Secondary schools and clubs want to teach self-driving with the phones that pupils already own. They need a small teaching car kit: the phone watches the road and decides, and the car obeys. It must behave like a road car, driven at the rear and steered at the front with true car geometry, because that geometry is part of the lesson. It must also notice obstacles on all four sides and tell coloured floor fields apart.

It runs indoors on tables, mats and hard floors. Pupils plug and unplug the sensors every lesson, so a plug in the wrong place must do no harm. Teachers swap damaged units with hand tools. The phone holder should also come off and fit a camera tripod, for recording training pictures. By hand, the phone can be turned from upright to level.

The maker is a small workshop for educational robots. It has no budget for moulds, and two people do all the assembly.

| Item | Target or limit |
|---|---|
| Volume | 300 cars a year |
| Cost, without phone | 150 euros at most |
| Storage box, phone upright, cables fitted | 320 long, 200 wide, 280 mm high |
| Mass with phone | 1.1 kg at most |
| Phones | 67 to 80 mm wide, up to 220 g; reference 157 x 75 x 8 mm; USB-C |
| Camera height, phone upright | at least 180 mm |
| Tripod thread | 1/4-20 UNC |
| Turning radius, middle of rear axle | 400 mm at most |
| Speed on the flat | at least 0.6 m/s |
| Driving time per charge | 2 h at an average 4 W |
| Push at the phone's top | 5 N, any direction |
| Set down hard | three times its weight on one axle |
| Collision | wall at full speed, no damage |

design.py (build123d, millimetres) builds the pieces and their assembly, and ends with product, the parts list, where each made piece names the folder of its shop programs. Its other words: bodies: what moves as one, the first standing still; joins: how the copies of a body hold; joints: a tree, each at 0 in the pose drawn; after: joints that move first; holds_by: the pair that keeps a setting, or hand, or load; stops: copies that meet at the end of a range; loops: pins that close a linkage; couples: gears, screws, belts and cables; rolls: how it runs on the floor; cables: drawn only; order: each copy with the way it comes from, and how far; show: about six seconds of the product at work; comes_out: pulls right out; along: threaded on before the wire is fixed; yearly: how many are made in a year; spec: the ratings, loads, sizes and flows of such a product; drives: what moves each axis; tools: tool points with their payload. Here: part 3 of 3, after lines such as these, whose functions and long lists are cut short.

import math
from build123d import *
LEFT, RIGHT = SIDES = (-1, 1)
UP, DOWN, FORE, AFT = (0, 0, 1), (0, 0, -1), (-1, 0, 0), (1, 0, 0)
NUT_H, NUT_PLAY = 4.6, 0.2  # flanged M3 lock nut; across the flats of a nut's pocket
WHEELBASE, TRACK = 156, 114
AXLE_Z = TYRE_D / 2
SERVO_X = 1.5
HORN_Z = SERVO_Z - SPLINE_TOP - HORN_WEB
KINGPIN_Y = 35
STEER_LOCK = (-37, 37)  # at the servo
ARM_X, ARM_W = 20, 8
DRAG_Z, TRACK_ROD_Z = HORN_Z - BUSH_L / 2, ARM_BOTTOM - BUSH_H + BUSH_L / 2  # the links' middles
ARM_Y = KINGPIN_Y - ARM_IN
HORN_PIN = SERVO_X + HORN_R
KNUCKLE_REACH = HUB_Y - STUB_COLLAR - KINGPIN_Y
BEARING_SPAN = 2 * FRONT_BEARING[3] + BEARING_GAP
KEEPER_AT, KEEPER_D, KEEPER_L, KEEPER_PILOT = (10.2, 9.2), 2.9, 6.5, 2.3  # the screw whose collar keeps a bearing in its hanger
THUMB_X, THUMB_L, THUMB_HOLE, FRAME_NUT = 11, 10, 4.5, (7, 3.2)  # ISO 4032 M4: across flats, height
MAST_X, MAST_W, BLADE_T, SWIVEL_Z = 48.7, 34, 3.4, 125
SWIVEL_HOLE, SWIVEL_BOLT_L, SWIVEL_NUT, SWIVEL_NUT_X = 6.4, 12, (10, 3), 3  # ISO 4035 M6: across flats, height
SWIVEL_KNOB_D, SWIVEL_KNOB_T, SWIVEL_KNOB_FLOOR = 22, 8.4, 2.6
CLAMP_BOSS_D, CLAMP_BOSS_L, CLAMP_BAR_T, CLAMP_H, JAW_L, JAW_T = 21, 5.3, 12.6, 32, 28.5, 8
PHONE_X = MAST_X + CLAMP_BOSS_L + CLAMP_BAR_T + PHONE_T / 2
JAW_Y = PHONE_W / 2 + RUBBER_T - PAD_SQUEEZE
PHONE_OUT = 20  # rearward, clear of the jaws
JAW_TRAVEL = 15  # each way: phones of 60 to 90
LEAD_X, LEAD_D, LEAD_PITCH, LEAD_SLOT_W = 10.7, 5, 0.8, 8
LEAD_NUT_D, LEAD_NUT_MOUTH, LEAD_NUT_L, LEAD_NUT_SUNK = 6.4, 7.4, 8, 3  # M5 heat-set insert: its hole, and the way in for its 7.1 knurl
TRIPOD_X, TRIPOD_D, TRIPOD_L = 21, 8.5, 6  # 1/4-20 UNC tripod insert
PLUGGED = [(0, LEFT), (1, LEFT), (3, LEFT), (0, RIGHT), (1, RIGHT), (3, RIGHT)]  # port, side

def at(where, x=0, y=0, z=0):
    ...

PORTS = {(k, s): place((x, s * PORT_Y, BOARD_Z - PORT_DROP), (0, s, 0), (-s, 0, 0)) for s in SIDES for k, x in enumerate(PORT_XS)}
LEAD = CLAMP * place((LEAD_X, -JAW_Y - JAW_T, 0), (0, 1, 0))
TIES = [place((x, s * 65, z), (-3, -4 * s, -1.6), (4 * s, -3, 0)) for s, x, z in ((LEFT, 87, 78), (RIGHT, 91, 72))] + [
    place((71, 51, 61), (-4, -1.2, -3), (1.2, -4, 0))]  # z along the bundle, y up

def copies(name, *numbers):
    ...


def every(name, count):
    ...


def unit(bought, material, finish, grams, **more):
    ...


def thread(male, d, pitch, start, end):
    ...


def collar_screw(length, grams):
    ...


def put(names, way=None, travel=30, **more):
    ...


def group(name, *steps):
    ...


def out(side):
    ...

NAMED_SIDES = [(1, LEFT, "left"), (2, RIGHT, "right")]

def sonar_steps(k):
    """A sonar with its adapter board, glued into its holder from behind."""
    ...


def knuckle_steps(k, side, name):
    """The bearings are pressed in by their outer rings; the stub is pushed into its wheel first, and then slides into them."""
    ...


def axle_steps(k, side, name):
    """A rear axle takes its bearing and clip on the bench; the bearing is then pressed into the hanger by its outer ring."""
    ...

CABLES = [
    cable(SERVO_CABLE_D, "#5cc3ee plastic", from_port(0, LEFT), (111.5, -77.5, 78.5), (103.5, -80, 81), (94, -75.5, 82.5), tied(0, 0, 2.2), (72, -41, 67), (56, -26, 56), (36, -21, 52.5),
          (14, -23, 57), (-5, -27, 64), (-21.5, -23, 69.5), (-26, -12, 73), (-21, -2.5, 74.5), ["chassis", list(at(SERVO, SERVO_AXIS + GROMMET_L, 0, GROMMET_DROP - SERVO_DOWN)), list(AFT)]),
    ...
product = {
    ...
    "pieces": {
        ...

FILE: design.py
        "Phone": unit("smartphone 157 x 75 x 8 with camera", "glass, aluminium", "#151517 paint", 185, prop=True),
        "Phone plug": unit("USB-C plug, solder type, 56k pull-up on CC, 3 A", "stainless steel 304", "nickel", 0.7),
        "Cable tie": unit("cable tie 2.5 x 100, nylon, 80 N", "pa66", "black plastic", 0.2, flexible=True),
        "Thumb screw": unit(f"knurled thumb screw M4 x {THUMB_L}, low, head 16 x 3.5", "steel", "blackened steel", 6, threads=[thread(True, 4, 0.7, (0, 0, 0), (0, 0, -THUMB_L))]),
        "Tripod insert": unit("heat-set insert 1/4-20 UNC x 6, for a hole of 8", "brass", "brass", 1.3, threads=[thread(False, 6.35, 1.27, (0, 0, 0), (0, 0, -TRIPOD_L))]),
        "Lead nut": unit("heat-set insert M5 x 8, for a hole of 6.4", "brass", "brass", 1.1, threads=[thread(False, LEAD_D, LEAD_PITCH, (0, 0, 0), (0, 0, -LEAD_NUT_L))]),
        "Kingpin sleeve": unit("round spacer M3 x 25, plain, bore 3.2, outside 5, brass", "brass", "brass", 2.4),
        "Kingpin screw": collar_screw(40, 2.3),
        **{f"{name} screw": collar_screw(8, 0.9) for name in ("Beam", "Carrier")},
        "Bearing screw": unit("pan head tapping screw with collar 2.9 x 6.5, DIN 968", "steel", "blackened steel", 0.8, threads=[thread(True, KEEPER_D, -1.1, (0, 0, 0), (0, 0, -KEEPER_L))]),
        **{f"{name} nut": unit("flanged nylon-insert lock nut M3", "zinc steel", "zinc steel", 0.6, threads=[thread(False, 3, 0.5, (0, 0, 0), (0, 0, NUT_H - 1.6))])
           for name in ("Servo", "Kingpin", "Link", "Bracket")},
        "Floor spacer": unit("round spacer M3 x 3, bore 3.2, outside 6, nylon", "pa6", "black plastic", 0.07),
        **{f"{name} insert": {"bought": "INSERT M3x4"} for name in ("Beam", "Carrier", "Cheek", "Housing", "Mast", "Post")},
        **{f"{name} screw": {"bought": "ISO7045 M3x8"} for name in ("Horn", "Housing", "Post", "Board")},
        **{f"{name} screw": {"bought": "ISO7045 M3x12"} for name in ("Servo", "Bracket", "Mast")},
        **{f"{name} bearing {part} ring": {"bought": f"BEARING {size}"} for name, size in (("Front", 684), ("Rear", 608)) for part in ("inner", "outer")},
        **{name: {"bought": size} for name, size in {
            "Left link screw": "ISO7045 M3x16", "Right link screw": "ISO7045 M3x20", "Gearbox screw": "ISO7045 M3x25",
            "Stub screw": "ISO7045 M2x5", "Stub washer": "ISO7089 M2", "Stop clip": "DIN6799 3.2",
            "Axle clip": "DIN6799 6", "Lead clip": "DIN6799 4", "Swivel bolt": "ISO4017 M6x12", "Guide rod": "ISO2338 4x60",
            "Frame nut": "ISO4032 M4", "Swivel nut": "ISO4035 M6"}.items()},
    },
    "bodies": {
        "chassis": ["Chassis plate-1"],
        "rear axle": ["Gearmotor shaft-1", *copies("Rim", 3, 4), *copies("Tyre", 3, 4), *every("Rear axle", 2), *every("Axle clip", 2), *every("Rear bearing inner ring", 2)],
        "horn": ["Servo output-1", "Servo horn-1", *every("Horn screw", 2), "Link bush-4"],
        "drag link": ["Drag link-1"],
        "track rod": ["Track rod-1"],
        **{f"{name} knuckle": [f"{name.title()} knuckle-1", f"{name.title()} link screw-1", f"Link nut-{k}", *copies("Link bush", *range(k, 2 * k)),
                               *copies("Front bearing outer ring", 2 * k - 1, 2 * k)] for k, side, name in NAMED_SIDES},
        **{f"{name} wheel": [f"Rim-{k}", f"Tyre-{k}", f"Stub axle-{k}", f"Stub washer-{k}", f"Stub screw-{k}", *copies("Front bearing inner ring", 2 * k - 1, 2 * k)] for k, side, name in NAMED_SIDES},
        "clamp": ["Clamp body-1", "Swivel ring-1", "Swivel nut-1", "Tripod insert-1", "Lead nut-1", "Jaw pad-2"],
        "phone": ["Phone-1", "Phone plug-1"],
        "swivel knob": ["Swivel knob-1", "Swivel bolt-1"],
        "jaw": ["Clamp jaw-1", *every("Guide rod", 2), "Jaw pad-1"],
        "jaw screw": ["Lead screw-1", "Jaw knob-1", "Lead clip-1", "Stop clip-1"],
    },
    "joins": [
        *[[f"Rim-{k}", axle, "press"] for k, axle in enumerate(every("Stub axle", 2) + every("Rear axle", 2), 1)],  # a push fit on two flats
        # Inserts and the lead nut are knurled and melted in, not pressed cold
        *[[c, "Axle beam-1", "press"] for c in every("Beam insert", 2)],
        *[[c, "Motor carrier-1", "press"] for c in every("Carrier insert", 4) + every("Cheek insert", 2) + every("Rear bearing outer ring", 2)],
        *[[f"Housing insert-{k}", f"Side housing-{(k + 1) // 2}", "press"] for k in range(1, 5)],
        *[[f"Post insert-{k}", f"Board post-{(k + 1) // 2}", "press"] for k in range(1, 9)],
        *[[c, "Mast-1", "press"] for c in every("Mast insert", 2)],
        *[[c, f"{name.title()} knuckle-1", "press"] for k, side, name in NAMED_SIDES for c in copies("Front bearing outer ring", 2 * k - 1, 2 * k)],
        *[[f"Axle clip-{k}", f"Rear axle-{k}", "snap"] for k in (1, 2)],
        *[[c, "Lead screw-1", "snap"] for c in ("Lead clip-1", "Stop clip-1")],
        *[[c, holder, "glue"] for k, holder in enumerate(every("Side housing", 2) + every("Sonar frame", 2), 1) for c in copies("Sonar can", 2 * k - 1, 2 * k)],
        *[[f"Sonar adapter-{k}", f"Sonar module-{k}", "solder"] for k in range(1, 5)],
        *[[f"Sensor socket-{k}", board, "solder"] for k, board in enumerate(every("Sonar adapter", 4) + ["Floor board-1"], 1)],
        *[[f"Sensor plug-{k}", f"Sensor socket-{k}", "press"] for k in range(1, 6)],  # PH plugs hold by a friction lock and pull out by hand
        ["Colour sensor-1", "Floor board-1", "solder"],
        *[[c, "Controller board-1", "solder"] for c in every("Port shell", 8) + ["Motor socket-1", "Phone terminal-1", "Cell holder-1"]],  # the holder by two tabs that aren't drawn
        *[[f"Plug shell-{k}", f"Port shell-{list(PORTS).index(port) + 1}", "snap"] for k, port in enumerate(PLUGGED, 1)],
        ["Motor plug-1", "Motor socket-1", "press"],
        *[[c, "Cell holder-1", "press"] for c in every("Cell contact", 2)],
        ["Cell-1", "Cell holder-1", "snap"],
        *[[c, "Clamp body-1", "press"] for c in ("Tripod insert-1", "Lead nut-1")],
        ["Swivel bolt-1", "Swivel knob-1", "glue"],
        ["Jaw knob-1", "Lead screw-1", "press"],
        *[[c, "Clamp jaw-1", "glue"] for c in every("Guide rod", 2)],
        ["Jaw pad-1", "Clamp jaw-1", "glue"],
        *[[c, "Clamp body-1", "glue"] for c in ("Jaw pad-2", "Swivel ring-1", "Swivel nut-1")],
        ["Phone plug-1", "Phone-1", "snap"],
    ],

    "joints": [
        {"name": "drive", "type": "hinge", "on": "chassis", "moves": "rear axle", "at": [WHEELBASE, 0, AXLE_Z], "axis": [0, -1, 0]},
        {"name": "steer", "type": "hinge", "on": "chassis", "moves": "horn", "at": [SERVO_X, 0, HORN_Z], "axis": list(UP), "range": list(STEER_LOCK)},
        {"name": "drag pin", "type": "hinge", "on": "horn", "moves": "drag link", "at": [HORN_PIN, 0, DRAG_Z], "axis": list(UP)},
        *[{"name": f"{name} kingpin", "type": "hinge", "on": "chassis", "moves": f"{name} knuckle", "at": [0, side * KINGPIN_Y, AXLE_Z], "axis": list(UP)} for k, side, name in NAMED_SIDES],
        {"name": "track pin", "type": "hinge", "on": "right knuckle", "moves": "track rod", "at": [ARM_X, ARM_Y, TRACK_ROD_Z], "axis": list(UP)},
        *[{"name": f"{name} wheel", "type": "hinge", "on": f"{name} knuckle", "moves": f"{name} wheel", "at": [0, side * (KINGPIN_Y + KNUCKLE_REACH - BEARING_SPAN / 2), AXLE_Z], "axis": [0, -1, 0]} for k, side, name in NAMED_SIDES],
        # The swivel has no stop: empty it turns all round; with the phone in and its lead on, a quarter turn each way
        {"name": "swivel", "type": "hinge", "on": "chassis", "moves": "clamp", "at": [MAST_X, 0, SWIVEL_Z], "axis": list(AFT), "after": {"swivel lock": -180, "phone": PHONE_OUT}, "holds_by": ["Swivel ring-1", "Mast-1"]},
        {"name": "swivel lock", "type": "screw", "on": "clamp", "moves": "swivel knob", "at": [MAST_X, 0, SWIVEL_Z], "axis": list(AFT), "pitch": 1, "range": [-360 * (SWIVEL_BOLT_L - BLADE_T - SWIVEL_KNOB_FLOOR + 0.5), 0], "comes_out": True},
        # The phone has no guide: both pads squeeze it until the jaw is eased, and then it comes out any way
        {"name": "phone", "type": "slide", "on": "clamp", "moves": "phone", "at": [PHONE_X, 0, SWIVEL_Z], "axis": list(AFT), "range": [0, PHONE_OUT], "comes_out": True, "holds_by": ["Jaw pad-2", "Phone-1"]},
        {"name": "jaw", "type": "slide", "on": "clamp", "moves": "jaw", "at": list(at(LEAD)), "axis": [0, 1, 0], "range": [-JAW_TRAVEL, JAW_TRAVEL], "after": {"phone": PHONE_OUT}},
        {"name": "jaw knob", "type": "hinge", "on": "jaw", "moves": "jaw screw", "at": list(at(LEAD, z=JAW_T / 2)), "axis": [0, 1, 0], "range": [s * 360 * JAW_TRAVEL / LEAD_PITCH for s in SIDES], "after": {"phone": PHONE_OUT}},
    ],
    "stops": [{"joint": "jaw", "at": -JAW_TRAVEL, "between": ["Stop clip-1", "Lead nut-1"]},
              {"joint": "jaw", "at": JAW_TRAVEL, "between": ["Lead clip-1", "Clamp body-1"]}],
    "loops": [{"between": ["drag link", "right knuckle"], "at": [ARM_X, ARM_Y, DRAG_Z], "axis": list(UP)},
              {"between": ["track rod", "left knuckle"], "at": [ARM_X, -ARM_Y, TRACK_ROD_Z], "axis": list(UP)}],
    "couples": [{"follows": "jaw", "drive": "jaw knob", "ratio": LEAD_PITCH / 360, "between": ["Lead nut-1", "Lead screw-1"]}],
    "rolls": {"along": list(FORE), "wheels": [["left wheel", "Tyre-1"], ["right wheel", "Tyre-2"], ["drive", "Tyre-3"], ["drive", "Tyre-4"]], "driven_by": "drive"},
    # Peak is the stalled torque, the motor's at 6 V and the servo's at the ports' 5.1 V; rated is the share of it that each bears for long
    "drives": [{"joint": "drive", "by": ["Gearmotor gearbox-1", "Gearmotor shaft-1"], "rated": 0.02, "peak": 0.08, "speed": 1200},
               {"joint": "steer", "by": ["Servo case-1", "Servo output-1"], "rated": 0.28, "peak": 0.85, "speed": 300}],
    "tools": [{"on": "Clamp body-1", "at": [PHONE_X, JAW_Y, SWIVEL_Z], "payload_kg": 0.22}],
    "cables": CABLES,
    # Screws without a lock nut get a cyanoacrylate thread lock, which spares the acrylic; on the plate, those with a collar or flanged nut are tightened to 0.15 N m, the others to 0.08
    "order": [
        put("Chassis plate-1"),
        *[step for k in range(1, 5) for step in (
            group(f"post {k}", put(f"Board post-{k}"), put(f"Post insert-{2 * k - 1}", DOWN, 8), put(f"Post insert-{2 * k}", UP, 8)), put(f"@post {k}", UP))],
        put(every("Post screw", 4), DOWN),
        put(["Servo case-1", "Servo output-1", *every("Servo case screw", 4)], UP),
        put(copies("Servo screw", 1, 2), path=[[0, 0, 13], [-20, 0, 0]]), put(copies("Servo screw", 3, 4), UP, 45),
        put(every("Servo nut", 4), DOWN),
        put("Servo horn-1", DOWN),  # on the centred servo, at the nearest tooth; the controller's trim takes up the rest
        put("Drag link-1", DOWN), put("Link bush-4", DOWN), put("Horn screw-2", DOWN), put("Link bush-3", DOWN),  # the car lies on its back, so this bush hangs in its eye
        group("front axle", put("Axle beam-1"), put(every("Beam insert", 2), UP, 8),
              *[step for k, side, name in NAMED_SIDES for step in (knuckle_steps(k, side, name), put(f"@{name} knuckle", out(side)))],
              put(every("Kingpin sleeve", 2), UP)),
        put("@front axle", DOWN, 70), put(every("Beam screw", 2), UP, 45), put("Horn screw-1", DOWN),
        put(every("Kingpin screw", 2), UP, 50), put(every("Kingpin nut", 2), DOWN),
        put(["Left link screw-1", "Right link screw-1"], UP, 40), put(every("Link bush", 2), DOWN), put("Track rod-1", DOWN), put(every("Link nut", 2), DOWN),  # these nuts too are tightened to 0.15 N m
        group("rear drive", put("Motor carrier-1"), put(every("Carrier insert", 4), UP, 8), put(every("Cheek insert", 2), out(RIGHT), 8),
              put(["Gearmotor gearbox-1", "Gearmotor motor-1", "Gearmotor strap-1", "Gearmotor shaft-1", "Motor capacitor-1"], path=[[0, -2.5, 0], [0, 0, -35]]),
              put(every("Gearbox screw", 2), out(LEFT), 55),
              *[step for k, side, name in NAMED_SIDES for step in (axle_steps(k, side, name), put(f"@{name} axle", out(side), 40))],
              put("Bearing screw-1", out(LEFT), 15), put("Bearing screw-2", out(RIGHT), 15)),  # the gearbox screws are tightened last, so that it lines up
        put("@rear drive", DOWN, 40), put(every("Carrier screw", 4), UP),
        *[step for k, side, name in NAMED_SIDES for step in (
            group(f"{name} housing", put(f"Side housing-{k}"), put(copies("Housing insert", 2 * k - 1, 2 * k), UP, 8), sonar_steps(k), put(f"@sonar {k}", out(-side), 20), put(f"Sensor plug-{k}", UP, 15)),
            put(f"@{name} housing", DOWN, 40))],
        put(every("Housing screw", 4), UP),
        put("End bracket-1", FORE), put("End bracket-2", AFT), put(every("Bracket screw", 4), UP, 45), put(every("Bracket nut", 4), DOWN),
        *[step for k, way in ((1, FORE), (2, AFT)) for step in (
            group(f"frame {k}", put(f"Sonar frame-{k}"), put(f"Frame nut-{k}", UP, 40), sonar_steps(k + 2), put(f"@sonar {k + 2}", (-way[0], 0, 0), 20)),
            put(f"@frame {k}", way))],
        put(every("Thumb screw", 2), DOWN), put(copies("Sensor plug", 3, 4), UP),
        group("mast", put("Mast-1"), put(every("Mast insert", 2), DOWN, 8)), put("@mast", UP), put(every("Floor spacer", 2), DOWN),
        group("floor sensor", put("Floor board-1"), put(["Colour sensor-1", "Sensor socket-5"], DOWN, 10), put("Sensor plug-5", AFT, 10)),
        put("@floor sensor", DOWN), put(every("Mast screw", 2), DOWN),
        group("clamp", put("Clamp body-1"), put("Swivel nut-1", AFT, 20), put("Swivel ring-1", FORE, 8), put("Tripod insert-1", out(RIGHT), 8), put("Lead nut-1", out(LEFT), 15), put("Jaw pad-2", out(LEFT), 8),
              group("jaw", put("Clamp jaw-1"), put([*every("Guide rod", 2), "Jaw pad-1"], out(RIGHT), 15),
                    group("jaw screw", put("Lead screw-1"), put("Jaw knob-1", out(LEFT), 10)), put("@jaw screw", out(LEFT), 60), put("Lead clip-1", FORE, 15)),
              put("@jaw", out(LEFT), 45), put("Stop clip-1", AFT, 15)),
        put("@clamp", AFT),
        group("swivel knob", put("Swivel knob-1"), put("Swivel bolt-1", FORE, 20)), put("@swivel knob", FORE, 20),
        group("controller", put("Controller board-1"),
              *[put([f"Port shell-{k}", f"Port tongue-{k}"], DOWN, 10) for k in range(1, 9)],
              put("Motor socket-1", DOWN, 10), put("Phone terminal-1", UP, 10), put(["Cell holder-1", *every("Cell contact", 2)], DOWN, 20), put("Cell-1", DOWN, 25)),
        put("@controller", UP), put(every("Board screw", 4), UP), put("Motor plug-1", FORE, 10),
        *[put([f"Plug shell-{k}", f"Plug grip-{k}"], out(side), 20) for k, (port, side) in enumerate(PLUGGED, 1)],
        put(every("Cable tie", len(TIES)), in_place="tied"),
        *[put([f"Rim-{k + 2}", f"Tyre-{k + 2}"], out(side)) for k, side, name in NAMED_SIDES],
        put("Phone-1", UP, 60), put("Phone plug-1", DOWN, 12),
    ],
    "show": [
        {"move": {"drive": 360}, "seconds": 1.2},
        {"move": {"drive": 540, "steer": STEER_LOCK[1]}, "seconds": 0.9},
        {"move": {"drive": 810, "steer": STEER_LOCK[0]}, "seconds": 1.4},
        {"move": {"drive": 900, "steer": 0}, "seconds": 0.8},
        {"move": {"drive": 0}, "seconds": 2},
    ],
    "spec": {"size": [280, None, 253], "grams": 850,
             "volts": 3.7, "watts": 4, "run_hours": 2},  # driving; about 6.5 W and 1.8 h while it also charges the phone
}
